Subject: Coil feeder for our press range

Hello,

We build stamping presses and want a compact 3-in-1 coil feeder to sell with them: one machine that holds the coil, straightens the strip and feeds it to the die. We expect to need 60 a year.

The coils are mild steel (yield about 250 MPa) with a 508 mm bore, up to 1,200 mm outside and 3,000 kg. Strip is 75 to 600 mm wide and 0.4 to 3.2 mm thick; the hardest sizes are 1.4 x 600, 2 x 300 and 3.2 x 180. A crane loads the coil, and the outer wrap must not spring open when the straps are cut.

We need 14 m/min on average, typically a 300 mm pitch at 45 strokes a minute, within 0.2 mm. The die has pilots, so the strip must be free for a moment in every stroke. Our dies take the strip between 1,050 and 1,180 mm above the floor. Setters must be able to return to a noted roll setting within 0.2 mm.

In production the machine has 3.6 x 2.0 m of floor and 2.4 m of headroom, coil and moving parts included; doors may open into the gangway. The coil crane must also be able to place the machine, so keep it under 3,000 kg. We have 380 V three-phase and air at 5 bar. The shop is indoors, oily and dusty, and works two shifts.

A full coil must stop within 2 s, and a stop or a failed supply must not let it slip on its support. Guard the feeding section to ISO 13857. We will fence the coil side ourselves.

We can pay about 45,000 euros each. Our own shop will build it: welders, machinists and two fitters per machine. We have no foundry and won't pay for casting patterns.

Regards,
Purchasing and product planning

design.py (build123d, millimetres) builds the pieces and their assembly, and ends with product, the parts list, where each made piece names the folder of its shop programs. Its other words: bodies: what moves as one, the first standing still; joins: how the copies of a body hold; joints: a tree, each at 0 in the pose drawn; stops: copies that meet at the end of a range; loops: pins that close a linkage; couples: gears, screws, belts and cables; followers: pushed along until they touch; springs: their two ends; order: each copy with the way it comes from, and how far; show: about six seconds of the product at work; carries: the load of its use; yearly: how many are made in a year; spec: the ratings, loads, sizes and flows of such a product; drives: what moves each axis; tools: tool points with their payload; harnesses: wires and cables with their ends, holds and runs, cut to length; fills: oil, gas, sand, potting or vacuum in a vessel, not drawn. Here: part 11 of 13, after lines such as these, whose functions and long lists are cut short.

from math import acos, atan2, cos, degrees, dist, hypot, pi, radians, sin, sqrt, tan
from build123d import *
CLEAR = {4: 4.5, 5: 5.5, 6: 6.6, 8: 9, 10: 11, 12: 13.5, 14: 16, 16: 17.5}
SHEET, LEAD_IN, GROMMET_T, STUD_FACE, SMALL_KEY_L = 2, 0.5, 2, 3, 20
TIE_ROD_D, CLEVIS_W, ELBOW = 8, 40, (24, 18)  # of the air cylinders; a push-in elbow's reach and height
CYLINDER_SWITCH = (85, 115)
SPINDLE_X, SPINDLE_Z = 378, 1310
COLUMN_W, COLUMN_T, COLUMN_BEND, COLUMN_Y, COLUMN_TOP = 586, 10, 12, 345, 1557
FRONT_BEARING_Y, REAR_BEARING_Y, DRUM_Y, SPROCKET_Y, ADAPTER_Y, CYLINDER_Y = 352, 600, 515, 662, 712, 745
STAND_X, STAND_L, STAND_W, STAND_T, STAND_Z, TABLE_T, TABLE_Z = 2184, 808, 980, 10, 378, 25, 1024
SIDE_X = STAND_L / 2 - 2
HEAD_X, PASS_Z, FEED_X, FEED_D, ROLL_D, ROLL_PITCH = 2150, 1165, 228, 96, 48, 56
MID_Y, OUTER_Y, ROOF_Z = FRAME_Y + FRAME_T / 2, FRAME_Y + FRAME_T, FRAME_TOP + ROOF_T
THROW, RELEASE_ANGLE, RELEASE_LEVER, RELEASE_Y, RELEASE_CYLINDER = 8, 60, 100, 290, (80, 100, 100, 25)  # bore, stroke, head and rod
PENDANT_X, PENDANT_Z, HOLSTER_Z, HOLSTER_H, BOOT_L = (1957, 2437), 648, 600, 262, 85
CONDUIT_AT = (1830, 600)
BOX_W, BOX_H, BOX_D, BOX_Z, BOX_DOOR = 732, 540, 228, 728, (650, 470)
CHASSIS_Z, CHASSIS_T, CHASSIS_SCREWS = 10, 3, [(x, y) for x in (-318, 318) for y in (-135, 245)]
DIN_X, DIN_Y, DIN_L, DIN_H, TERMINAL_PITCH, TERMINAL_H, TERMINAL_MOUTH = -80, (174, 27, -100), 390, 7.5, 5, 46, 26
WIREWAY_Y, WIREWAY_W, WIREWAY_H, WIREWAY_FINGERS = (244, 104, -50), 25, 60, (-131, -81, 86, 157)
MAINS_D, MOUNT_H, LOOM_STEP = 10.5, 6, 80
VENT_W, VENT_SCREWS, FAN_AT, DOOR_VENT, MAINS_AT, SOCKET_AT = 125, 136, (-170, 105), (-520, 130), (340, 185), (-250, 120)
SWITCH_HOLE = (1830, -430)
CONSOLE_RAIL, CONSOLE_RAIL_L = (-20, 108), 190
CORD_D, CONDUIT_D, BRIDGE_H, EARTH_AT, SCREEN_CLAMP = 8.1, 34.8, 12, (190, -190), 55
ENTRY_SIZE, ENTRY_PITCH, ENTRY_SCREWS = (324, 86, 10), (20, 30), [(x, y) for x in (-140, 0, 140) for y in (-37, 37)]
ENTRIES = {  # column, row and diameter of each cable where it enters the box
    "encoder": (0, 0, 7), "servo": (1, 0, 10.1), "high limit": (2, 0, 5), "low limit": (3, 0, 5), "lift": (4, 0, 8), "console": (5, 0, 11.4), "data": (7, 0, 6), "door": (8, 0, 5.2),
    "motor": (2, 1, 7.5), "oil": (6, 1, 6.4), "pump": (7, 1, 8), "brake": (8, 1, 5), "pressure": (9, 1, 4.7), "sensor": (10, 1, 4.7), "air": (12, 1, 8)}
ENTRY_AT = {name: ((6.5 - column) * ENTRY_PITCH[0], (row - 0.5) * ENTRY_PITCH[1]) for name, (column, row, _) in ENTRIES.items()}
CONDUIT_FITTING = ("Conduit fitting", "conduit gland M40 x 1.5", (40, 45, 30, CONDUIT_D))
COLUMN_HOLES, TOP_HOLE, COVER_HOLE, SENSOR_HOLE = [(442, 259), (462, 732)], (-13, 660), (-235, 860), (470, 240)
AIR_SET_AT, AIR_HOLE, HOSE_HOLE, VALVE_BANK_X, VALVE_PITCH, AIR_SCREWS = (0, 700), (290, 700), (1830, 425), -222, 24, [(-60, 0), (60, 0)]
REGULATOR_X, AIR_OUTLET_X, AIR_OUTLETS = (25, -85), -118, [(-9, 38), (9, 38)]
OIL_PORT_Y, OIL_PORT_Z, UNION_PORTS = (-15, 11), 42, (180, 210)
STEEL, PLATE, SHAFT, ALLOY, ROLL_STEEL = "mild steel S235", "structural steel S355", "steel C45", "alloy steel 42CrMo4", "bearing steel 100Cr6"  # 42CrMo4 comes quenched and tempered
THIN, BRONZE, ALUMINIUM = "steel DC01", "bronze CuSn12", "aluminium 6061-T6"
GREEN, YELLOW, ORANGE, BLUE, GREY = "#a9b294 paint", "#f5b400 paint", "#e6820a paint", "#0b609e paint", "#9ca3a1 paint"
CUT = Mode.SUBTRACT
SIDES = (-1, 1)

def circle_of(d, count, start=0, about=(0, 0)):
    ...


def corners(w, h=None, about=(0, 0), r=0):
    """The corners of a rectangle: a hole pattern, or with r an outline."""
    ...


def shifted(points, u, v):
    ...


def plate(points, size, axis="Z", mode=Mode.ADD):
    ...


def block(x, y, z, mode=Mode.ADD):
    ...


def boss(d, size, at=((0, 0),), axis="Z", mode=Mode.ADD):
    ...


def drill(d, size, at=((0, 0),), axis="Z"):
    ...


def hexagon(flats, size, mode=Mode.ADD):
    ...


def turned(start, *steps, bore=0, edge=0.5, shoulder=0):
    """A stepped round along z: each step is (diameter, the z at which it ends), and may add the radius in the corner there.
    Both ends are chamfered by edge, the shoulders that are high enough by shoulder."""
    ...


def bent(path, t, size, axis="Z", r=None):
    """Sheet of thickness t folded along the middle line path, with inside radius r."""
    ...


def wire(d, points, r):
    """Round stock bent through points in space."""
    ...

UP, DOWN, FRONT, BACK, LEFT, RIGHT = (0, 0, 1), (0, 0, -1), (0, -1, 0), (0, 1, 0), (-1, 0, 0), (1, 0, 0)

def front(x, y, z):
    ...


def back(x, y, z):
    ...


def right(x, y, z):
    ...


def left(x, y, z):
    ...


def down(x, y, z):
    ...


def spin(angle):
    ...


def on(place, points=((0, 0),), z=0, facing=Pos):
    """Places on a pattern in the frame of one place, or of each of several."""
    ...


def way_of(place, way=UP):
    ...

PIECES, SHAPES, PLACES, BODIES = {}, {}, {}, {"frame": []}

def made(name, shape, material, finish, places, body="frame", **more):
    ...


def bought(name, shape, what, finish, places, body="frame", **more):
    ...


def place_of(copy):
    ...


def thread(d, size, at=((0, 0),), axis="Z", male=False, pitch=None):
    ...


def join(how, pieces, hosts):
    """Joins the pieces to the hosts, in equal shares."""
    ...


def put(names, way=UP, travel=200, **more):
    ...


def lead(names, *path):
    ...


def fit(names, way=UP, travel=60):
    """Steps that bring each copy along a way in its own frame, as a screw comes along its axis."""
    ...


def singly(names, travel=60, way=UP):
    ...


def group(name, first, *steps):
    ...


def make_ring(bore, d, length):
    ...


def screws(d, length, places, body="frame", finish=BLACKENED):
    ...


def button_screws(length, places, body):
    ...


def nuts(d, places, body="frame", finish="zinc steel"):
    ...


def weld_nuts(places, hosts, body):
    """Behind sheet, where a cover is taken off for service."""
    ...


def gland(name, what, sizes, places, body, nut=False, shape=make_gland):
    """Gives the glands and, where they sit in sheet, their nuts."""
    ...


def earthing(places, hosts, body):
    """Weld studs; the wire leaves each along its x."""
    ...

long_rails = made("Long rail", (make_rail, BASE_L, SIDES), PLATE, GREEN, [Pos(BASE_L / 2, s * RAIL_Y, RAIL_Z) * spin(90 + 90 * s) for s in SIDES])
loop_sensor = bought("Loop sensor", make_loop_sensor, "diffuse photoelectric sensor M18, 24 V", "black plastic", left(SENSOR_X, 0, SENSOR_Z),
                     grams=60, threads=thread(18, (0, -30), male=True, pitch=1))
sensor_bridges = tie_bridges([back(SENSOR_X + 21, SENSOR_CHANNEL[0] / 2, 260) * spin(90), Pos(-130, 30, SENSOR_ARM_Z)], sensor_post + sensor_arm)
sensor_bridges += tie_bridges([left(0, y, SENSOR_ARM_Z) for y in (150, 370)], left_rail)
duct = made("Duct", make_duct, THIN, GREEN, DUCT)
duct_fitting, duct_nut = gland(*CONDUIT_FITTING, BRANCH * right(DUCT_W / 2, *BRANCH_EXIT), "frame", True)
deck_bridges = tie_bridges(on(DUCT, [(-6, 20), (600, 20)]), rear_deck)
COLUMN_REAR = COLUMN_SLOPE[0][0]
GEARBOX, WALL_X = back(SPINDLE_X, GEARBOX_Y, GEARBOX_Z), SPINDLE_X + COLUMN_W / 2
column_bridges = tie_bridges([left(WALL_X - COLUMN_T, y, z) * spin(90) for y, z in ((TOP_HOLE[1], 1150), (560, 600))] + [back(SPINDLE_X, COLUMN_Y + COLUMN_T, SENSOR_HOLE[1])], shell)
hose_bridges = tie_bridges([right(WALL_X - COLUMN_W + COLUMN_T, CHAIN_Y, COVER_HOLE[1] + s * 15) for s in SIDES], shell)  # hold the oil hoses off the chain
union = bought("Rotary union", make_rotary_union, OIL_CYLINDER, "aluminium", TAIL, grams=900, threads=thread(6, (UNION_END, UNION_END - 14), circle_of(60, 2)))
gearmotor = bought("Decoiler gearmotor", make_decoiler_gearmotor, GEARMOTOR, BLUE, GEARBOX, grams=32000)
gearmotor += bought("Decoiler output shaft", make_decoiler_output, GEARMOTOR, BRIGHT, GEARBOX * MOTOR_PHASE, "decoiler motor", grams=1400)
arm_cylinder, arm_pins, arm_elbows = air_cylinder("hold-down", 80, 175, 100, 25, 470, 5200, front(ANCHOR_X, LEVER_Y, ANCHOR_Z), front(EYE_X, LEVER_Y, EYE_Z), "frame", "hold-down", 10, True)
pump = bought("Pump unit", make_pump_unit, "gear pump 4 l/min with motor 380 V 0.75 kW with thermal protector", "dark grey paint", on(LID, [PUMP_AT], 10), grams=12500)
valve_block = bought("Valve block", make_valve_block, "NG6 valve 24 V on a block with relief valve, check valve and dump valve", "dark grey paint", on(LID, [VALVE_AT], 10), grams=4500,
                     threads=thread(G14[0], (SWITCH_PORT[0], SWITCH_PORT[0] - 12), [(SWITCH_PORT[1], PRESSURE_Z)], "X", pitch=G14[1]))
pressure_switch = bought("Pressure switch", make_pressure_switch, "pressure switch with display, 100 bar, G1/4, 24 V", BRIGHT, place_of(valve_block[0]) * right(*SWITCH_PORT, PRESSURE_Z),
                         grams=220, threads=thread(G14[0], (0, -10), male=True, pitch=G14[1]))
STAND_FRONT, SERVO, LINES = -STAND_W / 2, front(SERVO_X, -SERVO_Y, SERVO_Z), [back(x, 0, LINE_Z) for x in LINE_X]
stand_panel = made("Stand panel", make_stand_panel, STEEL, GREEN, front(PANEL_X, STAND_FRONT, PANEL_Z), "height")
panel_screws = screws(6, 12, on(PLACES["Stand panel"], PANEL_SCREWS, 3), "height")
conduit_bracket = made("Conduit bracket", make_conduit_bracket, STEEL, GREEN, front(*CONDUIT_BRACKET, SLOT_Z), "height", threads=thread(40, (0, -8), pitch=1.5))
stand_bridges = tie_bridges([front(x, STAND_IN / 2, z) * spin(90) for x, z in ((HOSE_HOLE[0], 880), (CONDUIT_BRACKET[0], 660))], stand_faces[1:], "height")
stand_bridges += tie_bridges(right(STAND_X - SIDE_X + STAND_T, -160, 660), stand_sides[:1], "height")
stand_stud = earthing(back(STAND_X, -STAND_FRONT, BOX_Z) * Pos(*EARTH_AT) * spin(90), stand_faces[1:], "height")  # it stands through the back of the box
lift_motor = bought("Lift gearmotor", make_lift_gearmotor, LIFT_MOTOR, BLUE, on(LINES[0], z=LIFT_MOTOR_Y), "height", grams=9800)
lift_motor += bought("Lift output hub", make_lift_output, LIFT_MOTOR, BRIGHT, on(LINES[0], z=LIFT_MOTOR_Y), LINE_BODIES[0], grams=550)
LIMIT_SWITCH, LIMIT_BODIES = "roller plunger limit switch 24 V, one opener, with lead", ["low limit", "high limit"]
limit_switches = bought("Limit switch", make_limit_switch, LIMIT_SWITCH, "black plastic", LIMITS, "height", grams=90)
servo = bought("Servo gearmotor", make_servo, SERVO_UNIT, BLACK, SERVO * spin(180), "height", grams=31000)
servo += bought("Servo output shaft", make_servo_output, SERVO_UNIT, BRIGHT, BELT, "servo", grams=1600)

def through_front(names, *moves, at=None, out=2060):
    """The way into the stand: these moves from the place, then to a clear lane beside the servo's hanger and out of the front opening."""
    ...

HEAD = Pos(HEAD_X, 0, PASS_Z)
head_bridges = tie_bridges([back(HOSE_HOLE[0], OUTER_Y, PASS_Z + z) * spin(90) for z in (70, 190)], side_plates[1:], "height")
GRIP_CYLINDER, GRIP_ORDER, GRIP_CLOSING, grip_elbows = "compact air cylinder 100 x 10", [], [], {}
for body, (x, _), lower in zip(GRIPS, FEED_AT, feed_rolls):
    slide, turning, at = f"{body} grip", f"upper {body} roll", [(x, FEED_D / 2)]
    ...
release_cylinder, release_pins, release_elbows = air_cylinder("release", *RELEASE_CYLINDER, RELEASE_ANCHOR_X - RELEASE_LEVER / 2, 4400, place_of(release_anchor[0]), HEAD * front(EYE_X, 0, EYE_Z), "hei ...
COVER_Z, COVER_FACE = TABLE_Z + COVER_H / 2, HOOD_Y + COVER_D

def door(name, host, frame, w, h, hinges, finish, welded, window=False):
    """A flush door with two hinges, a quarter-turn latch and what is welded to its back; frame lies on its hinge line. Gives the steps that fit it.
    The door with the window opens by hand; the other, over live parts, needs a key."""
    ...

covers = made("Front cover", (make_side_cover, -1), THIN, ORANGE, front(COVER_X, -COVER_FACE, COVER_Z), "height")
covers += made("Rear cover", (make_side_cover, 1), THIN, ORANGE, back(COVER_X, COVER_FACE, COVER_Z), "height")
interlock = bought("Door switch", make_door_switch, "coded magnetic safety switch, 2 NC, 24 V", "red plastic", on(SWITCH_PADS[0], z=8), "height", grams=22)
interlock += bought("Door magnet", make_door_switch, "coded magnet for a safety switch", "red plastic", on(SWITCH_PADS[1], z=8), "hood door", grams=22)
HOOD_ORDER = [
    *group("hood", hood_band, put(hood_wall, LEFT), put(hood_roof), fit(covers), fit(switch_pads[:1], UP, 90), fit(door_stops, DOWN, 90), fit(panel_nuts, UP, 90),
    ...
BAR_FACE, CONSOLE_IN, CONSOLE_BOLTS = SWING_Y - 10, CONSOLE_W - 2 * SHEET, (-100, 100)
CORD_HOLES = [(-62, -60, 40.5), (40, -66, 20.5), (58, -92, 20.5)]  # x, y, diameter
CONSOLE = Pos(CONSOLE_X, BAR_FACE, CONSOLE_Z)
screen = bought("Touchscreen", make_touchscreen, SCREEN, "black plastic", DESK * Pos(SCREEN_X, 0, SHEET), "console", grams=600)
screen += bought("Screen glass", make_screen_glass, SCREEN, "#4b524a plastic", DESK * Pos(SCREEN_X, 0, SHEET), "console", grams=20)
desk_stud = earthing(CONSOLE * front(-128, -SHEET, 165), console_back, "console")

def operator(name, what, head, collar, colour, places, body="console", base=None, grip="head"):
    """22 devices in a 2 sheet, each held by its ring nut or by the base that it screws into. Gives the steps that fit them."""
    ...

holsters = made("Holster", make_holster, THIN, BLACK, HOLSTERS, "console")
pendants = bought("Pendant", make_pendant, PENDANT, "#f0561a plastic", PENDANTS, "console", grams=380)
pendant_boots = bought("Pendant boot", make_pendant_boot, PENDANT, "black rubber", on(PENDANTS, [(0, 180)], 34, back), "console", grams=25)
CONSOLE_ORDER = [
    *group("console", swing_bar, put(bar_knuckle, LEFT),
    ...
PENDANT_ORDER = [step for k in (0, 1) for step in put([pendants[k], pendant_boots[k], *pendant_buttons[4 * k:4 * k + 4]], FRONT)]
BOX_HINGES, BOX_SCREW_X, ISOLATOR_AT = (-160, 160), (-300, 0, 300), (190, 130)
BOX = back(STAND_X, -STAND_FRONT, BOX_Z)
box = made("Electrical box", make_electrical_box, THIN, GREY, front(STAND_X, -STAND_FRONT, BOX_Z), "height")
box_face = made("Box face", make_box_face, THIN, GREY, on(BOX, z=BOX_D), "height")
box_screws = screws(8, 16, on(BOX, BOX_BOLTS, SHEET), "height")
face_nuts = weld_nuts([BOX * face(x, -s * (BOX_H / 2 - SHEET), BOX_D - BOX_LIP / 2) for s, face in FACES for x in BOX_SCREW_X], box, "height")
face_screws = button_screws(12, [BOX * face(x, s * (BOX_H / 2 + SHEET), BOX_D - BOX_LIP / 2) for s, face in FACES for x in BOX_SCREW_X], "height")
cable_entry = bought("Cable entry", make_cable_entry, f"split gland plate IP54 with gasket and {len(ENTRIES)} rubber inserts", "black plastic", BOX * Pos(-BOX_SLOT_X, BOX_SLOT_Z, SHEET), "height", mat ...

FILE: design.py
entry_screws = screws(6, 20, on(PLACES["Cable entry"], ENTRY_SCREWS, ENTRY_SIZE[2]), "height")
box_studs = earthing([BOX * Pos(150, -190, SHEET) * spin(90), BOX * left(BOX_W / 2 - SHEET, 20, 200)], box, "height")
door_stud = earthing(BOX * down(280, -205, BOX_D - SHEET) * spin(-90), ["Box door-1"], "box door")


# ---- Switchgear, air set and fittings
SWITCHGEAR = [  # name, what it is, (width, height, depth), grams, rail, places along the rail
    ("Motor protector", "motor protection breaker 400 V, 3 poles, with adjustable overload trip", (45, 90, 76), 280, 0, (112, 167, 61, 15)),
    ("Contactor", "contactor 400 V 18 A with mirror contact, coil 24 V 2.4 W", (45, 77, 86), 360, 0, (-31, -77)),
    ("Reversing contactor", "reversing contactor pair 400 V 9 A, mechanically and electrically interlocked, coils 24 V 2.4 W", (90, 77, 86), 760, 0, (-146,)),
    ("Power supply", "power supply 380 V to 24 V 5 A", (40, 90, 113), 650, 1, (23,)),
    ("Safety relay", "safety relay 24 V, two channels, three contacts, monitored reset", (45, 99, 114), 200, 1, (-25,)),
    ("Coupling relays", "module of three coupling relays, coils 24 V 9 mA with diodes, contacts 6 A (2 A inductive), a varistor across each load", (22.5, 90, 80), 110, 1, (64,)),
    ("Controller", "PLC 24 V, 24 inputs, 16 transistor outputs of 0.5 A and 2 relay outputs", (130, 90, 83), 650, 1, (-115,))]
DRIVE_UNITS = [  # name, what it is, (width, height, depth), grams, place on the chassis, height and diameter of the motor cable
    ("Servo drive", "servo drive 380 V 3 kW, with screen clamp", (90, 230, 180), 2800, (275, 35), (140, ENTRIES["servo"][2])),
    ("Inverter", "inverter 380 V 1.5 kW, with screen clamp", (68, 150, 140), 1200, (186, 90), (60, ENTRIES["motor"][2]))]
BOX_WAYS, CONSOLE_WAYS, CONDUIT_ELBOW, ISOLATOR = 75, 24, (40, 31), (50, 60, 62)
BAR_WAYS, BAR_X = 7, {"+24V": 98, "0V": 137, "PE": 176}


def make_chassis():
    with BuildPart() as p:
        plate(corners(660, 410, (0, 55), 6), (-CHASSIS_T, 0))
        drill(CLEAR[6], (-CHASSIS_T, 0), CHASSIS_SCREWS)
        drill(4, (-CHASSIS_T, 0), [hole for y in DIN_Y for hole in circle_of(DIN_L - 30, 2, 0, (DIN_X, y))])
        drill(4, (-CHASSIS_T, 0), [hole for _, _, size, _, at, _ in DRIVE_UNITS for hole in circle_of(size[1] + 12, 2, 90, at)])
    return p.part


def make_din_rail(length):
    with BuildPart() as p:
        bent([(-17.5, DIN_H - 0.5), (-13, DIN_H - 0.5), (-13, 0.5), (13, 0.5), (13, DIN_H - 0.5), (17.5, DIN_H - 0.5)], 1, length, "X", 0.5)
        drill(CLEAR[4], (0, 1), circle_of(length - 30, 2))
    return p.part


def make_rail_device(w, h, d):
    """A shouldered case whose foot snaps over the lips of the rail."""
    side = [(0, 0), (17.55, 0), (17.55, -1.05), (17, -1.05), (17.8, -4), (h / 2, -4), (h / 2, 0.7 * d), (0.3 * h, 0.7 * d), (0.3 * h, d)]
    with BuildPart() as p:
        plate(side[1:] + [(-y, z) for y, z in side[:0:-1]], w, "X")
    return p.part


def make_terminals(ways):
    row = [(k - (ways - 1) / 2) * TERMINAL_PITCH for k in range(ways)]
    with BuildPart() as p:
        add(make_rail_device(ways * TERMINAL_PITCH, TERMINAL_H, 44))
        for s in SIDES:
            drill(4, (s * TERMINAL_H / 2, s * 13), [(x, TERMINAL_MOUTH) for x in row], "Y")
    return p.part


def make_drive_unit(w, h, d, level, cable_d):
    """Its earthed clamp closes all round the bared screen of the motor cable."""
    clamp = -h / 2 - SCREEN_CLAMP
    with BuildPart() as p:
        block(w, h + 24, (0, 3))
        plate(corners(w, h, r=3), (3, d))
        for x in range(-24, 25, 8):
            block((x - 2, x + 2), h, (6, 45), CUT)  # heat sink
        drill(CLEAR[4], (0, 3), circle_of(h + 12, 2, 90))
        bent([(26, 1 - h / 2), (26, clamp), (0, clamp)], SHEET, (level - 8, level + 8))
        boss(cable_d + 4, (clamp - 6, clamp + 6), [(0, level)], "Y")
        drill(cable_d, (clamp - 6, clamp + 6), [(0, level)], "Y")
    return p.part


def make_isolator_handle():
    with BuildPart() as p:
        plate(corners(64, r=5), (9, 14))
        boss(46, (14, 22))
        plate(corners(56, 14, r=5), (22, 42))
    return p.part


def make_isolator_body():
    with BuildPart() as p:
        plate(corners(*ISOLATOR[:2], r=4), (-ISOLATOR[2], -14))
        boss(32, (-14, -SHEET))
        drill(22, (-16, 0))
        drill(20.2, (-43, 0))
    return p.part


def make_wireway():
    """A slotted duct; its fingers are broken out where wires come in."""
    with BuildPart() as p:
        block(DIN_L, WIREWAY_W, (0, 10))
        for x in WIREWAY_FINGERS:
            block((x - 4, x + 4), WIREWAY_W, (0, WIREWAY_H))
            block((x - 4, x + 4), WIREWAY_W + 1.2, (WIREWAY_H - 2, WIREWAY_H))
        block(DIN_L, WIREWAY_W - 3, (2, WIREWAY_H), CUT)
    return p.part


def make_wireway_lid():
    side = shifted([(0.65, 0), (0.65, -2.05), (0.05, -2.05), (0.9, -5), (2, -5), (2, 1.5)], WIREWAY_W / 2, 0)
    with BuildPart() as p:
        plate(side + [(-y, z) for y, z in side[::-1]], DIN_L, "X")
    return p.part


def make_vent(fan):
    """A louvred frame with its filter mat, and behind it the fan if it has one."""
    with BuildPart() as p:
        plate(corners(150, r=6), (0, 3))
        block(VENT_W - 1, VENT_W - 1, (-16, 10))
        with GridLocations(0, 13, 1, 9):
            Box(112, 8, 40, mode=CUT)
        drill(CLEAR[4], (0, 3), corners(VENT_SCREWS))
        if fan:
            plate(corners(119, r=6), (-54, -16))
            drill(114, (-54, -16))
            boss(50, (-54, -16))
    return p.part


def make_panel_socket(d, flats, length):
    with BuildPart() as p:
        turned(-10, (d, 0), (23, length), edge=1)
        hexagon(flats + 1, (0, 5))
        drill(19, (length - 12, length))
        drill(1.2, (length - 20, length), circle_of(13, 9) + circle_of(5, 3))
    return p.part


def make_tie_mount():
    with BuildPart() as p:
        plate(corners(28, r=2), (0, 2))
        block(12, 12, (0, MOUNT_H))
        block(6, 12, (2, 4), CUT)
    return p.part


def make_conduit_elbow():
    with BuildPart() as p:
        turned(-10, (40, 1), bore=CONDUIT_D)
        hexagon(46, (0, 3))
        drill(CONDUIT_D, (0, 3))
        wire((44, CONDUIT_D), [(0, 0, 2), (0, 0, CONDUIT_ELBOW[1]), (CONDUIT_ELBOW[0] + 10, 0, CONDUIT_ELBOW[1])], 26)
    return p.part


def make_air_set():
    """Lockable dump valve, filter-regulator and lubricator, which feed the pilot release, and behind them a second regulator for the grips and the hold-down."""
    with BuildPart() as p:
        block(140, (-15, 35), (0, 3))
        block(100, 44, (3, 62))
        block((REGULATOR_X[1] - 19, REGULATOR_X[1] + 19), 44, (14, 62))
        boss(26, (0, 96), [(0, 38)], "X")
        boss(17, (AIR_OUTLET_X, 0), AIR_OUTLETS, "X")
        boss(42, (-115, -22), [(-25, 36), (25, 36)], "Y")
        boss(36, (22, 75), [(x, 36) for x in REGULATOR_X], "Y")
        boss(40, (62, 84), [(x, 0) for x in REGULATOR_X])
        drill(CLEAR[6], (0, 3), shifted(AIR_SCREWS, 0, 25))
        drill(10, (78, 96), [(0, 38)], "X")  # push-in 10
    return p.part


def make_valve_bank():
    with BuildPart() as p:
        block(140, 60, (0, 25))
        for x in VALVE_X:
            block((x - 11, x + 11), 160, (25, 60))  # a coil at each end
        boss(14, (60, VALVE_MOUTH), sum(VALVE_PORTS, []))  # push-in 8, twinned for the grips
        boss(17, (25, 45), [BANK_INLET, BANK_LEAD, BANK_GRIP_INLET, BANK_SENSOR])
        drill(CLEAR[6], (0, 25), AIR_SCREWS)
    return p.part


def rail_with(length, places, body, wall=0):
    """Screwed to the chassis, or bolted from outside through a thin wall."""
    rails, holes = bought(f"DIN rail {length}", (make_din_rail, length), f"DIN rail 35 x 7.5, {length} long", "zinc steel", places, body, material=THIN), circle_of(length - 30, 2)
    fixings = button_screws(6, on(places, holes, -wall, down), body) + nuts(4, on(places, holes, 1), body) if wall else button_screws(6, on(places, holes, 1), body)
    return rails, fit(rails, UP, 20) + fit(fixings, UP, 20)


VALVE_X, VALVE_MOUTH = [VALVE_PITCH * (k - 1.5) for k in range(4)], 78
VALVE_PORTS = [[(x, y) for y in ((-8, 8) if x < 0 else (-24, -8, 8, 24))] for x in VALVE_X]  # hold-down, release, feed grip, pinch grip
BANK_INLET, BANK_LEAD, BANK_GRIP_INLET, BANK_SENSOR = (-60, -20), (-60, 20), (60, -20), (60, 20)
CHASSIS = BOX * Pos(0, 0, SHEET + CHASSIS_Z + CHASSIS_T)
BOX_RAILS, DESK_RAIL = on(CHASSIS, [(DIN_X, y) for y in DIN_Y]), CONSOLE * front(CONSOLE_RAIL[0], -SHEET, CONSOLE_RAIL[1])

standoffs = made("Chassis standoff", (make_ring, 6, 16, CHASSIS_Z), STEEL, GREY, on(BOX, CHASSIS_SCREWS, SHEET), "height")
chassis = made("Chassis", make_chassis, THIN, "zinc steel", CHASSIS, "height")
box_rails, box_rail_steps = rail_with(DIN_L, BOX_RAILS, "height")
desk_rail, desk_rail_steps = rail_with(CONSOLE_RAIL_L, DESK_RAIL, "console", SHEET)
join("weld", standoffs, box)
device_steps = []
for name, what, size, grams, row, places in SWITCHGEAR:
    devices = bought(name, (make_rail_device, *size), what, "light grey plastic", on(BOX_RAILS[row], [(x, 0) for x in places], DIN_H), "height", grams=grams)
    join("snap", devices, [box_rails[row]])
    device_steps += fit(devices)
for name, what, size, grams, at, motor_cable in DRIVE_UNITS:
    device_steps += fit(bought(name, (make_drive_unit, *size, *motor_cable), what, "dark grey plastic", on(CHASSIS, [at]), "height", grams=grams))
    device_steps += fit(button_screws(6, on(CHASSIS, circle_of(size[1] + 12, 2, 90, at), 3), "height"))
box_terminals, desk_terminals, bars = (
    bought(name, (make_terminals, ways), f"row of {ways} screw terminals 2.5 mm2", "grey plastic", on(place, z=DIN_H), body, grams=7 * ways)
    for name, ways, place, body in (("Box terminals", BOX_WAYS, BOX_RAILS[2], "height"), ("Console terminals", CONSOLE_WAYS, DESK_RAIL, "console"),
                                    ("Bridged terminals", BAR_WAYS, on(BOX_RAILS[1], [(x, 0) for x in BAR_X.values()]), "height")))
join("snap", box_terminals + desk_terminals + bars, box_rails[2:] + desk_rail + 3 * box_rails[1:2])
wireways = bought("Wiring duct", make_wireway, f"self-adhesive slotted wiring duct {WIREWAY_W} x {WIREWAY_H}", "grey plastic", on(CHASSIS, [(DIN_X, y) for y in WIREWAY_Y]), "height", material="PVC")
wireway_lids = bought("Wiring duct lid", make_wireway_lid, f"lid for a wiring duct {WIREWAY_W}", "grey plastic", on(PLACES["Wiring duct"], z=WIREWAY_H), "height", material="PVC")
join("glue", wireways, chassis)
join("snap", wireway_lids, wireways)

ISOLATOR_PLACE, VENTS = BOX * right(BOX_W / 2, *ISOLATOR_AT), [BOX * right(BOX_W / 2, *FAN_AT) * spin(90), BOX * Pos(BOX_DOOR[0] / 2 + DOOR_VENT[0], DOOR_VENT[1], BOX_D)]
isolator = bought("Isolator body", make_isolator_body, "main switch body 400 V 25 A, 3 poles and earth terminal", "dark grey plastic", ISOLATOR_PLACE, "height",
                  grams=180, threads=thread(22, (-SHEET, -16), pitch=1))
vents = bought("Filter fan", (make_vent, True), "filter fan 24 V 7 W, 100 m3/h", "light grey plastic", VENTS[0], "height", grams=480)
vents += bought("Outlet filter", (make_vent, False), "outlet filter 150 x 150", "light grey plastic", VENTS[1], "box door", grams=130)
fan_nuts, filter_nuts = (weld_nuts(on(vent, corners(VENT_SCREWS), -SHEET, down), host, body) for vent, host, body in zip(VENTS, (box, ["Box door-1"]), ("height", "box door")))
vent_screws = button_screws(12, on(VENTS, corners(VENT_SCREWS), 3), ["height"] * 4 + ["box door"] * 4)
mains_gland, mains_nut = gland("Mains gland", "cable gland M20 x 1.5", (20, 24, 24, MAINS_D), BOX * front(MAINS_AT[0], -BOX_H / 2, MAINS_AT[1]), "height", True)
press_socket, socket_nut = gland("Press socket", "panel socket M23, 12 poles, 24 V", (20, 24, 26), BOX * front(SOCKET_AT[0], -BOX_H / 2, SOCKET_AT[1]), "height", True, make_panel_socket)

earth_studs = box_studs[:1] + stand_stud + box_studs[1:] + door_stud + desk_stud
earth_nuts = nuts(6, on([place_of(stud) for stud in earth_studs], z=STUD_FACE + 0.8), ["height"] * 3 + ["box door", "console"])
LOOM_TIES = {s: (DIN_X + s * (DIN_L / 2 + out), sum(WIREWAY_Y[1:]) / 2) for s, out in zip(SIDES, (38, 22))}
tie_mounts = bought("Tie mount", make_tie_mount, "self-adhesive cable tie mount 28 x 28", "white plastic",
                    [BOX * left(BOX_W / 2 - SHEET, -10, 150), BOX * front(0, BOX_H / 2 - SHEET, 140), *[back(SWITCH_HOLE[0], SHEET - COVER_FACE, z) * spin(90) for z in (1460, 1170)],
                     *[CHASSIS * Pos(*LOOM_TIES[s], 0) * spin(90) for s in SIDES]], "height", material="PA6")
join("glue", tie_mounts, box + covers[:1] + chassis)

cord_glands, cord_nuts = gland("Cord gland", "cable gland M20 x 1.5 with reducing seal", (20, 24, 22, CORD_D), on(CONSOLE, [hole[:2] for hole in CORD_HOLES[1:]], 0, down), "console", True)
desk_fitting, desk_nut = gland(*CONDUIT_FITTING, CONSOLE * down(*CORD_HOLES[0][:2], 0), "console", True)
stand_fitting, _ = gland(*CONDUIT_FITTING, place_of(conduit_bracket[0]), "height")
stand_elbow = bought("Conduit elbow", make_conduit_elbow, "elbow conduit gland M40 x 1.5", "black plastic", front(CONDUIT_AT[0], STAND_FRONT, CONDUIT_AT[1]) * spin(-52), "height",
                     material="PA6", threads=thread(40, (0, -10), male=True, pitch=1.5))

AIR_SET, VALVE_BANK = left(STAND_X - SIDE_X, *AIR_SET_AT), HEAD * Pos(VALVE_BANK_X, 0, ROOF_Z) * spin(-90)
air_set = bought("Air set", make_air_set, "dump valve, filter-regulator, lubricator and second regulator G1/4, 10 bar", "aluminium", AIR_SET, "height", grams=1200)
valve_bank = bought("Valve bank", make_valve_bank, "manifold G1/4 with two pressure zones, pressure switch, sensor socket, three 5/2 impulse air valves and a 5/3 with double pilot check, coils 24 V 3 W", "aluminium", VALVE_BANK, "height", grams=1900)
air_screws = screws(6, 12, on(AIR_SET, shifted(AIR_SCREWS, 0, 25), 3), "height")
bank_screws = screws(6, 35, on(VALVE_BANK, AIR_SCREWS, 25), "height")

ELECTRIC_ORDER = [
    *through_front(stand_fitting, (0, -40, 0), (0, 0, 260)), *fit(valve_bank), *fit(bank_screws), *fit(air_set), *fit(air_screws, UP, 120),
    *group("box", box, fit(standoffs + box_studs + face_nuts + fan_nuts)), *put(["@box"], BACK), *fit(box_screws, UP, 300), *fit(cable_entry + tie_mounts[:2]), *fit(entry_screws, UP, 300),
    *group("chassis", chassis, box_rail_steps, device_steps, fit(box_terminals + bars + wireways + tie_mounts[4:])), *put(["@chassis"], BACK, 400),
    *fit(screws(6, 12, on(CHASSIS, CHASSIS_SCREWS), "height"), UP, 300),
    *operator("Main isolator", "lockable rotary handle 22", make_isolator_handle, "black plastic", "red plastic", ISOLATOR_PLACE, "height", isolator),
    *fit(mains_gland + press_socket), *fit(mains_nut + socket_nut, UP, 30), *fit(vents[:1], UP, 70), *fit(vent_screws[:4]), *fit(earth_nuts[:2], UP, 30), *fit(wireway_lids),
    *fit(stand_panel), *fit(panel_screws), *fit(stand_elbow), *CONSOLE_ORDER, *fit(cord_glands + desk_fitting), *singly(cord_nuts + desk_nut, 100), *desk_rail_steps, *lead(desk_terminals, (0, -30, 0), (0, 0, 30)),
    *PENDANT_ORDER, *fit(earth_nuts[4:], UP, 30)]
BOX_CLOSING = [
    *group("box face", box_face, door("box door", box_face, BOX * Pos(BOX_DOOR[0] / 2, 0, BOX_D), *BOX_DOOR, BOX_HINGES, GREY, door_stud + filter_nuts), fit(vents[1:]), fit(vent_screws[4:] + earth_nuts[3:4])),
    *fit(earth_nuts[2:3], UP, 20), *put(["@box face"], BACK), *fit(face_screws)]
HOOD_ORDER[0]["steps"] += fit(tie_mounts[2:4], UP, 90)


# ---- Cables and hoses
# Supplies: 380 V three-phase, 12 A, by a 4x2.5 cable to the main isolator and four motor protectors; 24 V 5 A from the power supply, behind protector 2 (set to 1 A),
#   of which 4.4 A are drawn; shop air at 5 bar through the air set; oil at 63 bar from the pump unit. Box, door, stand, console, drives and motors are earthed.
# Servo gearmotor, 7 A: protector 1 (12 A), contactor 1, servo drive; 4x2.5 screened cable and encoder cable.
# Decoiler gearmotor, 3.7 A: protector 1, contactor 1, inverter; 4x1 screened cable. Both motor cables run unbroken to their drives, whose clamps earth the screens.
#   Its spring brake, 1.1 A: controller output, coupling relay; a 2x0.5 cable of its own.
#   The controller commands both drives, and reads their faults and the fed length, by data cable.
# Pump unit, 2 A: protector 3 (2 A), contactor 2; 4x1.5 cable. Its pressure switch: controller input; 3x0.34 cable.
# Lift gearmotor, 1.1 A: protector 4 (1.1 A), reversing contactor; 4x1.5 cable. Each height limit opens the coil for its direction; 2x0.5 cables.
# Oil valve, two coils of 1.2 A: controller outputs, coupling relays; 4x0.75 cable. Fan, 0.3 A: 24 V; 2x0.5 cable.
# Air valves, eight coils of 0.13 A, the air pressure switch and the release cylinder's switch: controller; 12x0.34 cable. No feed starts until the bank is shut.
#   The release has the full 5 bar; grips and hold-down have a regulator of their own. Without current the impulse valves of the grips and the release
#   stay as they are, and the pilot checks lock the hold-down; if one of its hoses bursts, the flow control on the cylinder lets it sink slowly.
# Loop sensor, mode knobs, power selector and pendants: controller inputs; 3x0.34, 21x0.5 and 7x0.75 cables. Touchscreen: 24 V and data cable.
# Stop button, door switch and the press's stop button: in series on both channels of the safety relay; 21x0.5, 4x0.34 and 12x0.5 cables. One contact drops contactor 1
#   with the controller's outputs and the loads of the coupling relays, another the safe torque off of both drives. The relay resets only from the start position of the power selector, through the mirror contact of contactor 1.
# Press socket: the feed and release cams go to controller inputs. Dry contacts give the press "stop" from the safety relay, and "feed done" and "ready" from the controller's relays;
#   "ready" opens on a late or short feed, a drive fault, a loop that fails to come, low air, or oil that stays under 50 bar.
def point(place):
    return [round(v, 2) for v in place.position]


def line_end(copy, by, place, **more):
    """A line that leaves a copy along the z of a place; its wires stand in a row along the x."""
    return {"on": copy, "by": by, "at": point(place_of(copy) * place), "out": way_of(place_of(copy) * place), "row": way_of(place_of(copy) * place, RIGHT), **more}


def clamps(copy, x, s, pitch=TERMINAL_PITCH):
    """Ferrules about x in the lower (s = -1) or upper side of a device on a rail."""
    make, *sizes = SHAPES[copy.rpartition("-")[0]]
    height = TERMINAL_H if make is make_terminals else sizes[1]
    return line_end(copy, "ferrule", Plane((x, s * height / 2, TERMINAL_MOUTH), RIGHT, (0, s, 0)).location, pitch=pitch)


def terminal_end(terminals, first, nets, s=-1):
    """Ferrules in a row of terminals, from number first on."""
    _, ways = SHAPES[terminals[0].rpartition("-")[0]]
    return clamps(terminals[0], (first + (len(nets) - ways) / 2 - 1) * TERMINAL_PITCH, s)


def box_end(name, s=-1, start=0, end=None):
    """The terminals of one cable in the box, or some of them."""
    names = list(BOX_NETS)
    return terminal_end(box_terminals, 1 + start + sum(len(BOX_NETS[before]) for before in names[:names.index(name)]), BOX_NETS[name][start:end], s)


def box_clamps(*parts):
    """The ends of a loom on the upper side of those terminals; each part is (cable, start, end)."""
    return {f"{name} terminal {start + 1}": (box_end(name, 1, start, end), BOX_NETS[name][start:end]) for name, start, end in parts}


def bar_ends(net):
    return {f"{side} {net} bar": (clamps(bars[list(BAR_X).index(net)], 0, s), [net] * BAR_WAYS) for s, side in zip(SIDES, ("lower", "upper"))}


def stud_end(k):
    return {**line_end(earth_studs[k], "ring M6", right(0, 0, STUD_FACE)), "row": way_of(place_of(earth_studs[k]))}


def in_box(*points):
    """Points that are measured on the chassis."""
    return [point(CHASSIS * Pos(*p)) for p in points]


def in_console(*points):
    return [point(CONSOLE * Pos(*p)) for p in points]


def elbow_end(copy):
    return line_end(copy, "fitting", left(-ELBOW[0], 0, ELBOW[1]))


def valve_end(port):
    return line_end(valve_bank[0], "fitting", Pos(*port, VALVE_MOUTH))


def gripped(copy, place=Pos(0, 0, 10)):
    return {"by": copy, "at": point(place_of(copy) * place), "along": way_of(place_of(copy) * place)}


def tied(copy, d, height=BRIDGE_H):
    return {"tie": copy, "at": point(place_of(copy) * Pos(0, 0, height + d / 2)), "along": way_of(place_of(copy), RIGHT)}


def entering(*names):
    return {f"{name} entry": gripped(cable_entry[0], Pos(*ENTRY_AT[name], ENTRY_SIZE[2] / 2)) for name in names}


def motor_outlet(k):
    """The motor terminals of a drive, and the clamp under them."""
    name, _, (_, h, _), _, _, (level, _) = DRIVE_UNITS[k]
    return line_end(f"{name}-1", "ferrule", front(0, -h / 2, level), pitch=10), gripped(f"{name}-1", front(0, -h / 2 - SCREEN_CLAMP, level))


def cable(kind, a, b, nets, amps):
    return {"kind": kind, "from": a, "to": b, "cores": [[net, str(k + 1), str(k + 1), "green-yellow" if net == "PE" else "black", amps] for k, net in enumerate(nets)]}


def wired(ends, size):
    """The ends and wires of a harness, from {name: (end, nets)}. Where a bar carries a net, each clamp has a wire of its own from it; other nets go from clamp to clamp."""
    pins = {}
    for name, (_, nets) in ends.items():
        for k, net in enumerate(nets):
            pins.setdefault(net, ([], []))[name.endswith("bar")].append(f"{name}.{k + 1}")
    return {"ends": {name: end for name, (end, _) in ends.items()},
            "wires": [[net, a, b, *size(net)] for net, (loads, bar) in pins.items() for a, b in (zip(bar, loads) if bar else zip(loads, loads[1:]))]}


def loom(name, s, z, d, ends, size, leads):
    """Wires that lie at the height z in the ducts, and pass from one to the next, d thick, at their left (s = -1) or right mouths.
    They are laid on the bench, before the chassis goes into the box. leads gives, for each end that isn't on a rail, the duct that it is reached from and the points on its way."""
    mouth, forks, runs, entries = DIN_X + s * DIN_L / 2, {}, [], {}
    fixed = {"tie": tied(tie_mounts[4 + (s > 0)], d, MOUNT_H)}

    def fork(k, step=0):
        forks[f"fork {k + 1}-{step + 1}"] = {"at": in_box((mouth - s * LOOM_STEP * step, WIREWAY_Y[k], z))[0], "along": list(RIGHT)}
        return f"fork {k + 1}-{step + 1}"

    def run(a, points, b, **more):
        path = [ends[a][0]["at"] if a in ends else {**forks, **fixed}[a]["at"], *in_box(*points), forks[b]["at"]]
        runs.append({"via": [a, round(sum(map(dist, path, path[1:]))) + 1 - 4 * len(points), *path[1:-1], b], "dressed": True, **more})

    for key, (end, _) in ends.items():
        x, y, level = (CHASSIS.inverse() * Pos(*end["at"])).position
        if key in leads:
            run(key, leads[key][1:], fork(leads[key][0]))
        else:
            entries.setdefault(min(range(3), key=lambda k: abs(WIREWAY_Y[k] - y)), []).append((int((s * (mouth - x) - 20) / LOOM_STEP), key, x, level))
    for k, row in entries.items():
        steps = sorted({0, *sorted(step for step, *_ in row)[:-1]})
        run("tie" if k else fork(1), [(LOOM_TIES[s][0], y, z) for y in ([WIREWAY_Y[k]] if k else WIREWAY_Y[1::-1])], fork(k), cover="ties")
        for a, b in zip(steps, steps[1:]):
            run(fork(k, a), [], fork(k, b), **{"in": wireways[k]})
        for step, key, x, level in row:
            run(key, [(x, WIREWAY_Y[k], level)], fork(k, min(step, steps[-1])))
    ends = {key: ({**end, "after": vent_screws[0]} if end["on"] in isolator + earth_studs else end, nets) for key, (end, nets) in ends.items()}
    return {"name": name, "after": tie_mounts[-1], **wired(ends, size), "holds": {**fixed, **forks}, "runs": runs}


def hose(a, b, d=8, kind="PU hose"):
    return {"kind": kind, "d": d, "from": a, "to": b}


def data(a, b):
    return {"kind": "Cat6", "d": 6, "from": a, "to": b}


def motor_nets(name):
    return [f"{name} {phase}" for phase in "UVW"] + ["PE"]


def phases(name):
    return [f"{name} L{k}" for k in (1, 2, 3)]


def hank(x, way, turns):
    """Loops of cord strapped to the holster at x: each is (cut length, width, height, stand-off at the bottom)."""
    run = ["strap 1"]
    for k, (length, w, h, out) in enumerate(turns):
        run += [length, *[[round(x + way * w / 2 * sin(a)), round(BAR_FACE - 10 - out * sin(a / 2)), round(HOLSTER_Z + HOLSTER_H - h * sin(a / 2) ** 2)]
                          for a in map(radians, range(60, 330, 40))], f"strap {k + 2}"]
    return run


def straps(holster, count):
    return {f"strap {k + 1}": {"tie": holster, "at": point(place_of(holster) * Pos(x, HOLSTER_H + up, out)), "along": list(RIGHT)}
            for k, (x, up, out) in enumerate([(-7, 3.5, 7), (0, 4.2, 1), (7, -3, 6.2)][:count])}


PENDANT_NETS = [["+24V", "COIL FORWARD", "COIL BACK", "EXPAND", "COLLAPSE"], ["+24V", "FEED FORWARD", "FEED BACK", "RAISE", "LOWER"]]
DESK_NETS = ["PE", "0V", "+24V", "STOP 11", "STOP 12", "STOP 21", "STOP 22", "POWER", "MODE", "HOLD-DOWN", "RESET"]
CONSOLE_NETS, BRAKE_NETS = [*DESK_NETS, *PENDANT_NETS[0], *PENDANT_NETS[1]], ["BRAKE COIL", "0V"]
OIL_NETS, PRESSURE_NETS = ["EXPAND COIL", "COLLAPSE COIL", "0V", "PE"], ["+24V", "OIL OK", "0V"]
AIR_COILS = [f"{axis} {way}" for axis in ("HOLD-DOWN", "RELEASE", "FEED GRIP", "PINCH GRIP") for way in ("UP", "DOWN")]
AIR_NETS, SENSOR_NETS, LIMIT_NETS = [*AIR_COILS, "0V", "+24V", "AIR OK", "BANK SHUT"], ["+24V", "LOOP", "0V"], [["STAND DOWN", "LOWER COIL"], ["STAND UP", "RAISE COIL"]]
DOOR_NETS, SUPPLY_NETS, TORQUE_OFF_NETS = ["STOP 12", "DOOR 12", "STOP 22", "DOOR 22"], ["+24V", "0V"], ["TORQUE ON", "0V"]
PRESS_NETS = ["DOOR 12", "PRESS 12", "DOOR 22", "PRESS 22", "+24V", "FEED CAM", "RELEASE CAM", "PRESS 23", "PRESS 24", "PRESS COMMON", "PRESS READY", "PRESS DONE"]
BOX_NETS = {"door": DOOR_NETS, "press": PRESS_NETS, "air": AIR_NETS, "sensor": SENSOR_NETS, "pressure": PRESSURE_NETS, "brake": BRAKE_NETS, "pump": motor_nets("PUMP"), "oil": OIL_NETS,
            "console": CONSOLE_NETS, "lift": motor_nets("LIFT"), "limits": sum(LIMIT_NETS, []), "fan": SUPPLY_NETS}  # in the order of the terminals
CORD_RUNS = [
    ["pendant", 780, [1953, -585, 945], [1945, -614, 905], [1935, -618, 780], [1945, -616, 650], [1995, -608, 615], [2028, -585, 700], [2020, -545, 810],
     *hank(PENDANT_X[0] - 8, -1, [(710, 160, 240, 78)]), 855, [1885, -560, 800], [1890, -620, 680], [1933, -630, 578], [2003, -620, 499], [2081, -605, 484], [2166, -595, 528],
     "gland", 340, [2232, -575, 850], [2205, -563, 892], "desk"],
    ["pendant", 780, [2412, -556, 948], [2378, -545, 918], [2392, -536, 878], [2440, -534, 876], [2500, -565, 840], [2512, -595, 770], [2475, -608, 712], [2420, -608, 698], [2365, -590, 735], [2365, -540, 820],
     *hank(PENDANT_X[1] + 5, 1, [(670, 180, 215, 66), (730, 196, 232, 78)]),
     665, [2500, -560, 810], [2505, -595, 690], [2440, -620, 595], [2351, -614, 562], [2275, -612, 580], "gland", 350, [2270, -580, 800], [2250, -560, 890], "desk"]]
HARNESSES = [
    {"name": f"{side} pendant", "after": pendants[1], "holds": {"gland": gripped(cord_glands[k]), **straps(holsters[k], count)},
     "ends": {"pendant": line_end(pendant_boots[k], "lead", Pos(0, 0, BOOT_L)), "desk": terminal_end(desk_terminals, first, PENDANT_NETS[k], 1)},
     "runs": [CORD_RUNS[k]], "cables": [cable("7x0.75 cable", "pendant", "desk", PENDANT_NETS[k], 0.1)]}
    for k, (side, first, count) in enumerate((("Left", 12, 2), ("Right", 17, 3)))]

HARNESSES += [
    {"name": f"Oil hose {port}", "after": "@column cover", "holds": {"wall": tied(bridge, 15)},
     "ends": {"valve": line_end(valve_block[0], "fitting", left(-67, y, OIL_PORT_Z)), "union": line_end(union[0], "fitting", right(72, 0, z))},
     "runs": [{"via": ["valve", lengths[0], [WALL_X, COLUMN_HOLES[1][0] + s * 10, COLUMN_HOLES[1][1]], [380, 465 + s * 10, 770], [170, 540 + s * 10, 840 + s * 15], "wall", lengths[1],
                       [SPINDLE_X + COVER_HOLE[0] - 10, COLUMN_REAR, COVER_HOLE[1] + s * 12], [135 - s * 12, 985, 1000], [150, CYLINDER_Y + z + 10, 1220], "union"], "cover": "sleeve"}],
     "cables": [hose("valve", "union", 14, "hydraulic hose")]}
    for port, s, y, z, bridge, lengths in zip("AB", SIDES, OIL_PORT_Y, UNION_PORTS[::-1], hose_bridges, ((830, 805), (820, 795)))]

HEAD_HOSES = [("Release", release_elbows, VALVE_PORTS[1], (660, 475)), ("Feed grip", grip_elbows["feed"], VALVE_PORTS[2], (690, 670, 625, 665)),
              ("Pinch grip", grip_elbows["pinch"], VALVE_PORTS[3], (260, 345, 260, 330))]  # with their cut lengths
for name, elbows, ports, lengths in HEAD_HOSES:
    for k, (elbow, port, length) in enumerate(zip(elbows, ports, lengths)):
        ends = {"valve": valve_end(port), "cylinder": elbow_end(elbow)}
        crown = [(ends["valve"]["at"][0] + ends["cylinder"]["at"][0]) / 2, 0.6 * ends["cylinder"]["at"][1], PASS_Z + ROOF_Z + (150 if name == "Pinch grip" else 220) + 12 * k]
        HARNESSES.append({"name": f"{name} hose {k + 1}", "after": valve_bank[0], "ends": ends, "runs": [["valve", length, crown, "cylinder"]], "cables": [hose("valve", "cylinder")]})

HARNESSES += [
    {"name": "Console", "after": pendants[1],
     "ends": {"desk": terminal_end(desk_terminals, 1, CONSOLE_NETS), "box": box_end("console"),
              "screen": line_end(screen[0], "RJ45", down(-40, -35, -32), fitted_in_place=True), "controller": line_end("Controller-1", "RJ45", Pos(-30, 0, 83)),
              "door": line_end(interlock[0], "M8 4", left(-18, 0, 6.5), after="@hood"), "door box": box_end("door")},
     "holds": {"desk gland": gripped(desk_fitting[0]), "stand gland": gripped(stand_elbow[0], right(CONDUIT_ELBOW[0], 0, CONDUIT_ELBOW[1])), "side": tied(stand_bridges[2], 17),
               "fork": {"at": [2205, 370, 478], "along": list(BACK)}, **entering("console", "data", "door"),
               **{f"hood {k + 1}": {**tied(mount, 5, MOUNT_H), "after": "@hood"} for k, mount in enumerate(tie_mounts[2:4])}},
     "runs": [["desk", 103, "desk gland"], ["screen", 200, *in_console((-40, -75, 60)), "desk gland"],
              {"via": ["desk gland", 475, [2110, -600, 580], [2020, -610, 530], [1925, -550, 520], "stand gland"], "cover": "conduit 26"},  # 75 longer, so that the console swings
              ["stand gland", 405, [CONDUIT_AT[0], STAND_FRONT, CONDUIT_AT[1]], "side", 760, [1880, -40, 660], [2060, 60, 620], [2165, 230, 520], "fork", 133, "console entry", 144, "box"],
              ["door", 185, "hood 1", 300, "hood 2", 675, [*SWITCH_HOLE, TABLE_Z], [1815, -330, 740], "side"],
              ["fork", 155, "door entry", 255, [2400, 540, 520], "door box"], ["fork", 145, "data entry", 425, [2330, 630, 580], [2400, 665, 700], "controller"]],
     "cables": [cable("21x0.5 cable", "desk", "box", CONSOLE_NETS, 0.4), cable("4x0.34 cable", "door", "door box", DOOR_NETS, 0.05), data("screen", "controller")]},
    {"name": "Servo power", "after": "@chassis", "holds": {**entering("servo"), "screen": motor_outlet(0)[1]},
     "ends": {"motor": line_end(servo[0], "M23", right(130, 0, -310)), "drive": motor_outlet(0)[0]},
     "runs": [["motor", 690, [2050, 70, 765], [2080, 190, 620], [2130, 330, 505], "servo entry", 380, [2080, 610, 485], [2000, 642, 488], "screen", 50, "drive"]],
     "cables": [cable("4x2.5 screened cable", "motor", "drive", motor_nets("SERVO"), 7)]},
    {"name": "Encoder", "after": "@chassis", "holds": entering("encoder"),
     "ends": {"motor": line_end(servo[0], "M17", right(90, 0, -366)), "drive": line_end("Servo drive-1", "RJ45", front(0, -115, 80))},
     "runs": [["motor", 615, [2120, 120, 775], [2095, 240, 650], [2105, 370, 510], "encoder entry", 355, [2070, 565, 485], [1980, 584, 490], "drive"]],
     "cables": [{"kind": "encoder data cable", "d": 7, "from": "motor", "to": "drive", "amps": 0.2}]},
    {"name": "Lift", "after": "@chassis", "holds": {"wall": tied(stand_bridges[4], 8), **entering("lift")},
     "ends": {"motor": line_end(lift_motor[0], "lead", Pos(134, 163, 45)), "box": box_end("lift")},
     "runs": [["motor", 445, [1870, 260, 640], [1975, 330, 680], [2000, 440, 690], "wall", 345, [2170, 435, 640], [2194, 420, 540], "lift entry", 170, [2160, 538, 510], "box"]],
     "cables": [cable("4x1.5 cable", "motor", "box", motor_nets("LIFT"), 1.1)]},
    {"name": "Height limits", "after": "@chassis", "holds": {"wall": tied(stand_bridges[3], 8), "fork": tied(stand_bridges[5], 8), **entering(*LIMIT_BODIES)},
     "ends": {**{body: line_end(switch, "lead", down(0, 0, -76)) for body, switch in zip(LIMIT_BODIES, limit_switches)},
              **{f"{body} box": box_end("limits", -1, 2 * k, 2 * k + 2) for k, body in enumerate(LIMIT_BODIES)}},
     "runs": [["low limit", 195, [1825, 420, 620], "wall"], ["high limit", 345, [1812, 390, 450], [1810, 440, 580], "wall"],
              ["wall", 185, "fork", 260, [2165, 440, 570], "low limit entry", 160, [2140, 526, 506], "low limit box"],
              ["fork", 225, [2135, 440, 555], "high limit entry", 170, [2120, 524, 500], "high limit box"]],
     "cables": [cable("2x0.5 cable", body, f"{body} box", nets, 0.1) for body, nets in zip(LIMIT_BODIES, LIMIT_NETS)]},
    {"name": "Release switch", "after": valve_bank[0],
     "ends": {"switch": line_end(release_cylinder[0], "lead", Pos(0, 0, 17) * right(CYLINDER_SWITCH[1], *corners(RELEASE_CYLINDER[2] - 24)[3])), "bank": line_end(valve_bank[0], "M8 3", Pos(*BANK_SENSOR, 45))},
     "runs": [["switch", 580, [2200, -70, 1600], [1990, -62, 1570], "bank"]], "cables": [cable("3x0.34 cable", "switch", "bank", ["+24V", "BANK SHUT", "0V"], 0.02)]},
    {"name": "Trunk", "after": "@chassis",
     "ends": {"pump": line_end(pump[0], "lead", front(84, -55, 100)), "pump box": box_end("pump"),
              "motor": line_end(gearmotor[0], "lead", down(192, 203, -45)), "inverter": motor_outlet(1)[0],
              "brake": line_end(gearmotor[0], "lead", down(192, 228, -45)), "brake box": box_end("brake"),
              "oil": line_end(valve_block[0], "lead", front(20, -23, 108)), "oil box": box_end("oil"),
              "air": line_end(valve_bank[0], "M12 12", Pos(*BANK_LEAD, 45)), "air box": box_end("air"),
              "sensor": line_end(loop_sensor[0], "lead", Pos(0, 0, 32)), "sensor box": box_end("sensor"),
              "pressure": line_end(pressure_switch[0], "M12 3", back(0, 25, 78)), "pressure box": box_end("pressure"),
              "inlet": line_end(valve_bank[0], "fitting", Pos(*BANK_INLET, 45)), "air set": line_end(air_set[0], "fitting", left(AIR_OUTLET_X, *AIR_OUTLETS[0])),
              "grip inlet": line_end(valve_bank[0], "fitting", Pos(*BANK_GRIP_INLET, 45)), "grip regulator": line_end(air_set[0], "fitting", left(AIR_OUTLET_X, *AIR_OUTLETS[1])),
              "arm up": elbow_end(arm_elbows[0]), "valve up": valve_end(VALVE_PORTS[0][0]), "arm down": elbow_end(arm_elbows[1]), "valve down": valve_end(VALVE_PORTS[0][1])},
     "holds": {**{f"sensor {k + 1}": tied(bridge, 4.5) for k, bridge in enumerate(sensor_bridges + column_bridges[2:])},
               "column top": tied(column_bridges[0], 14), "column": tied(column_bridges[1], 14), "mouth": tied(deck_bridges[0], 24), "duct": tied(deck_bridges[1], 24),
               "base gland": gripped(duct_fitting[0]), "stand gland": gripped(stand_fitting[0]), "stand": tied(stand_bridges[0], 23), "gears": tied(head_bridges[0], 23),
               "head": tied(head_bridges[1], 23), "slot": tied(stand_bridges[1], 18), "screen": motor_outlet(1)[1], **entering("motor", "oil", "pump", "brake", "pressure", "sensor", "air")},
     "runs": [{"via": ["pump", 1000, [995, 500, 805], [905, 385, 795], [810, 355, 745], [745, 355, 660], [712, 360, 550], [704, 385, 420], [712, 435, 295], [750, 432, 195], "mouth"], "cover": "conduit 13"},
              {"via": ["oil", 770, [825, 388, 785], [760, 378, 730], [712, 372, 630], [703, 372, 520], [708, 410, 400], [730, 442, 290], [765, 436, 205], "mouth"], "cover": "conduit 13"},
              ["pressure", 985, [935, 460, 850], [890, 405, 840], [800, 376, 800], [722, 366, 700], [700, 360, 560], [700, 392, 410], [718, 436, 295], [755, 420, 200], "mouth"],
              ["motor", 865, [215, 450, 500], [380, 425, 350], [560, 428, 262], [WALL_X, 430, 250], [740, 455, 190], "mouth"],
              ["brake", 875, [215, 450, 525], [385, 432, 368], [560, 438, 274], [WALL_X, 440, 266], [740, 460, 202], "mouth"],
              ["sensor", 215, [-355, 30, 372], [-320, 66, 340], "sensor 1", 265, [-262, 62, 160], [-215, 40, 122], "sensor 2", 190, [-85, 40, 114], [-60, 85, 104], [-24, 112, 102], "sensor 3", 230, "sensor 4",
               585, [-22, 430, 150], [10, 465, 225], [WALL_X - COLUMN_W, *SENSOR_HOLE], [230, 400, 240], "sensor 5", 515, [560, 405, 245], [WALL_X, 425, 262], [740, 445, 200], "mouth"],
              ["arm up", 750, [285, 630, 1650], [352, 650, 1570], [430, 650, 1480], [600, 650, 1330], "column top"],
              ["arm down", 1020, [120, 625, 1715], [270, 660, 1660], [345, 662, 1610], [375, 660, 1550], [450, 662, 1480], [610, 662, 1330], "column top"],
              ["column top", 580, "column", 625, [610, 510, 400], [610, 460, 290], [WALL_X, 452, 255], [745, 470, 195], "mouth"],
              {"via": ["mouth", 606, "duct"], "in": duct[0]},
              {"via": ["duct", 495, [1560, 405, 175], [1590, 300, 185], [1600, 180, 192], "base gland"], "cover": "ties"},
              {"via": ["base gland", 895, [1950, 100, 215], [2140, 70, 320], [2235, 170, 470], "stand gland"], "cover": "conduit 26"},
              *[["stand gland", outside, f"{name} entry", inside, f"{name} box"] for name, outside, inside in (("oil", 175, 100), ("pump", 175, 105), ("brake", 180, 100), ("pressure", 185, 100), ("sensor", 190, 105))],
              ["stand gland", 205, "motor entry", 330, [2100, 565, 522], [2020, 568, 560], "screen", 50, "inverter"],
              ["stand gland", 260, [2220, 440, 545], "slot", 555, [2140, 460, 770], [1915, 460, 775], "stand"],
              ["air box", 101, "air entry", 250, [2320, 440, 525], [2260, 455, 580], "slot"],
              ["air set", 520, [1742, 220, 691], [1787, AIR_HOLE[0], AIR_HOLE[1] - 5], [1835, 360, 700], [1830, 445, 765], "stand"],
              ["grip regulator", 500, [1742, 220, 709], [1787, AIR_HOLE[0], AIR_HOLE[1] + 6], [1835, 356, 714], [1830, 438, 775], "stand"],
              {"via": ["stand", 370, [*HOSE_HOLE, TABLE_Z], "gears", 120, "head"], "cover": "spiral"},
              ["head", 785, [1818, 310, 1570], [1860, 60, 1650], "grip inlet"],
              *[["head", 655, [x, 310, 1570], [x + 60, 140, 1640], name] for x, name in ((1830, "inlet"), (1842, "valve up"), (1854, "valve down"), (1866, "air"))]],
     "cables": [cable("4x1.5 flex cable", "pump", "pump box", motor_nets("PUMP"), 2), cable("4x1 screened flex cable", "motor", "inverter", motor_nets("DECOILER"), 3.7),
                cable("2x0.5 flex cable", "brake", "brake box", BRAKE_NETS, 1.1), hose("grip regulator", "grip inlet"),
                cable("4x0.75 flex cable", "oil", "oil box", OIL_NETS, 1.2), cable("12x0.34 cable", "air", "air box", AIR_NETS, 0.5), cable("3x0.34 flex cable", "sensor", "sensor box", SENSOR_NETS, 0.05),
                cable("3x0.34 flex cable", "pressure", "pressure box", PRESSURE_NETS, 0.05), hose("air set", "inlet", 10), hose("valve up", "arm up"), hose("valve down", "arm down")]}]

INPUTS = [*PRESS_NETS[5:7], "AIR OK", "BANK SHUT", "LOOP", "OIL OK", *DESK_NETS[7:10], *PENDANT_NETS[0][1:], *PENDANT_NETS[1][1:]]
RELAY_NETS = ["EXPAND RELAY", "COLLAPSE RELAY", "BRAKE RELAY"]
OUTPUTS = [*SUPPLY_NETS, "SAFE", "PUMP COIL", *AIR_COILS, *RELAY_NETS, "STAND DOWN", "STAND UP", *PRESS_NETS[9:]]  # SAFE feeds the outputs and the contacts of the coupling relays
PROTECTED = {"Motor protector-2": "CONTROL", "Motor protector-1": "DRIVES", "Motor protector-3": "PUMP", "Motor protector-4": "LIFT"}
SWITCHED = {"Contactor-1": ("DRIVES", phases("RUN")), "Contactor-2": ("PUMP", motor_nets("PUMP")[:3]), "Reversing contactor-1": ("LIFT", motor_nets("LIFT")[:3])}
COILS = [["SAFE", "0V"], ["PUMP COIL", "0V"], ["RAISE COIL", "LOWER COIL", "0V"]]
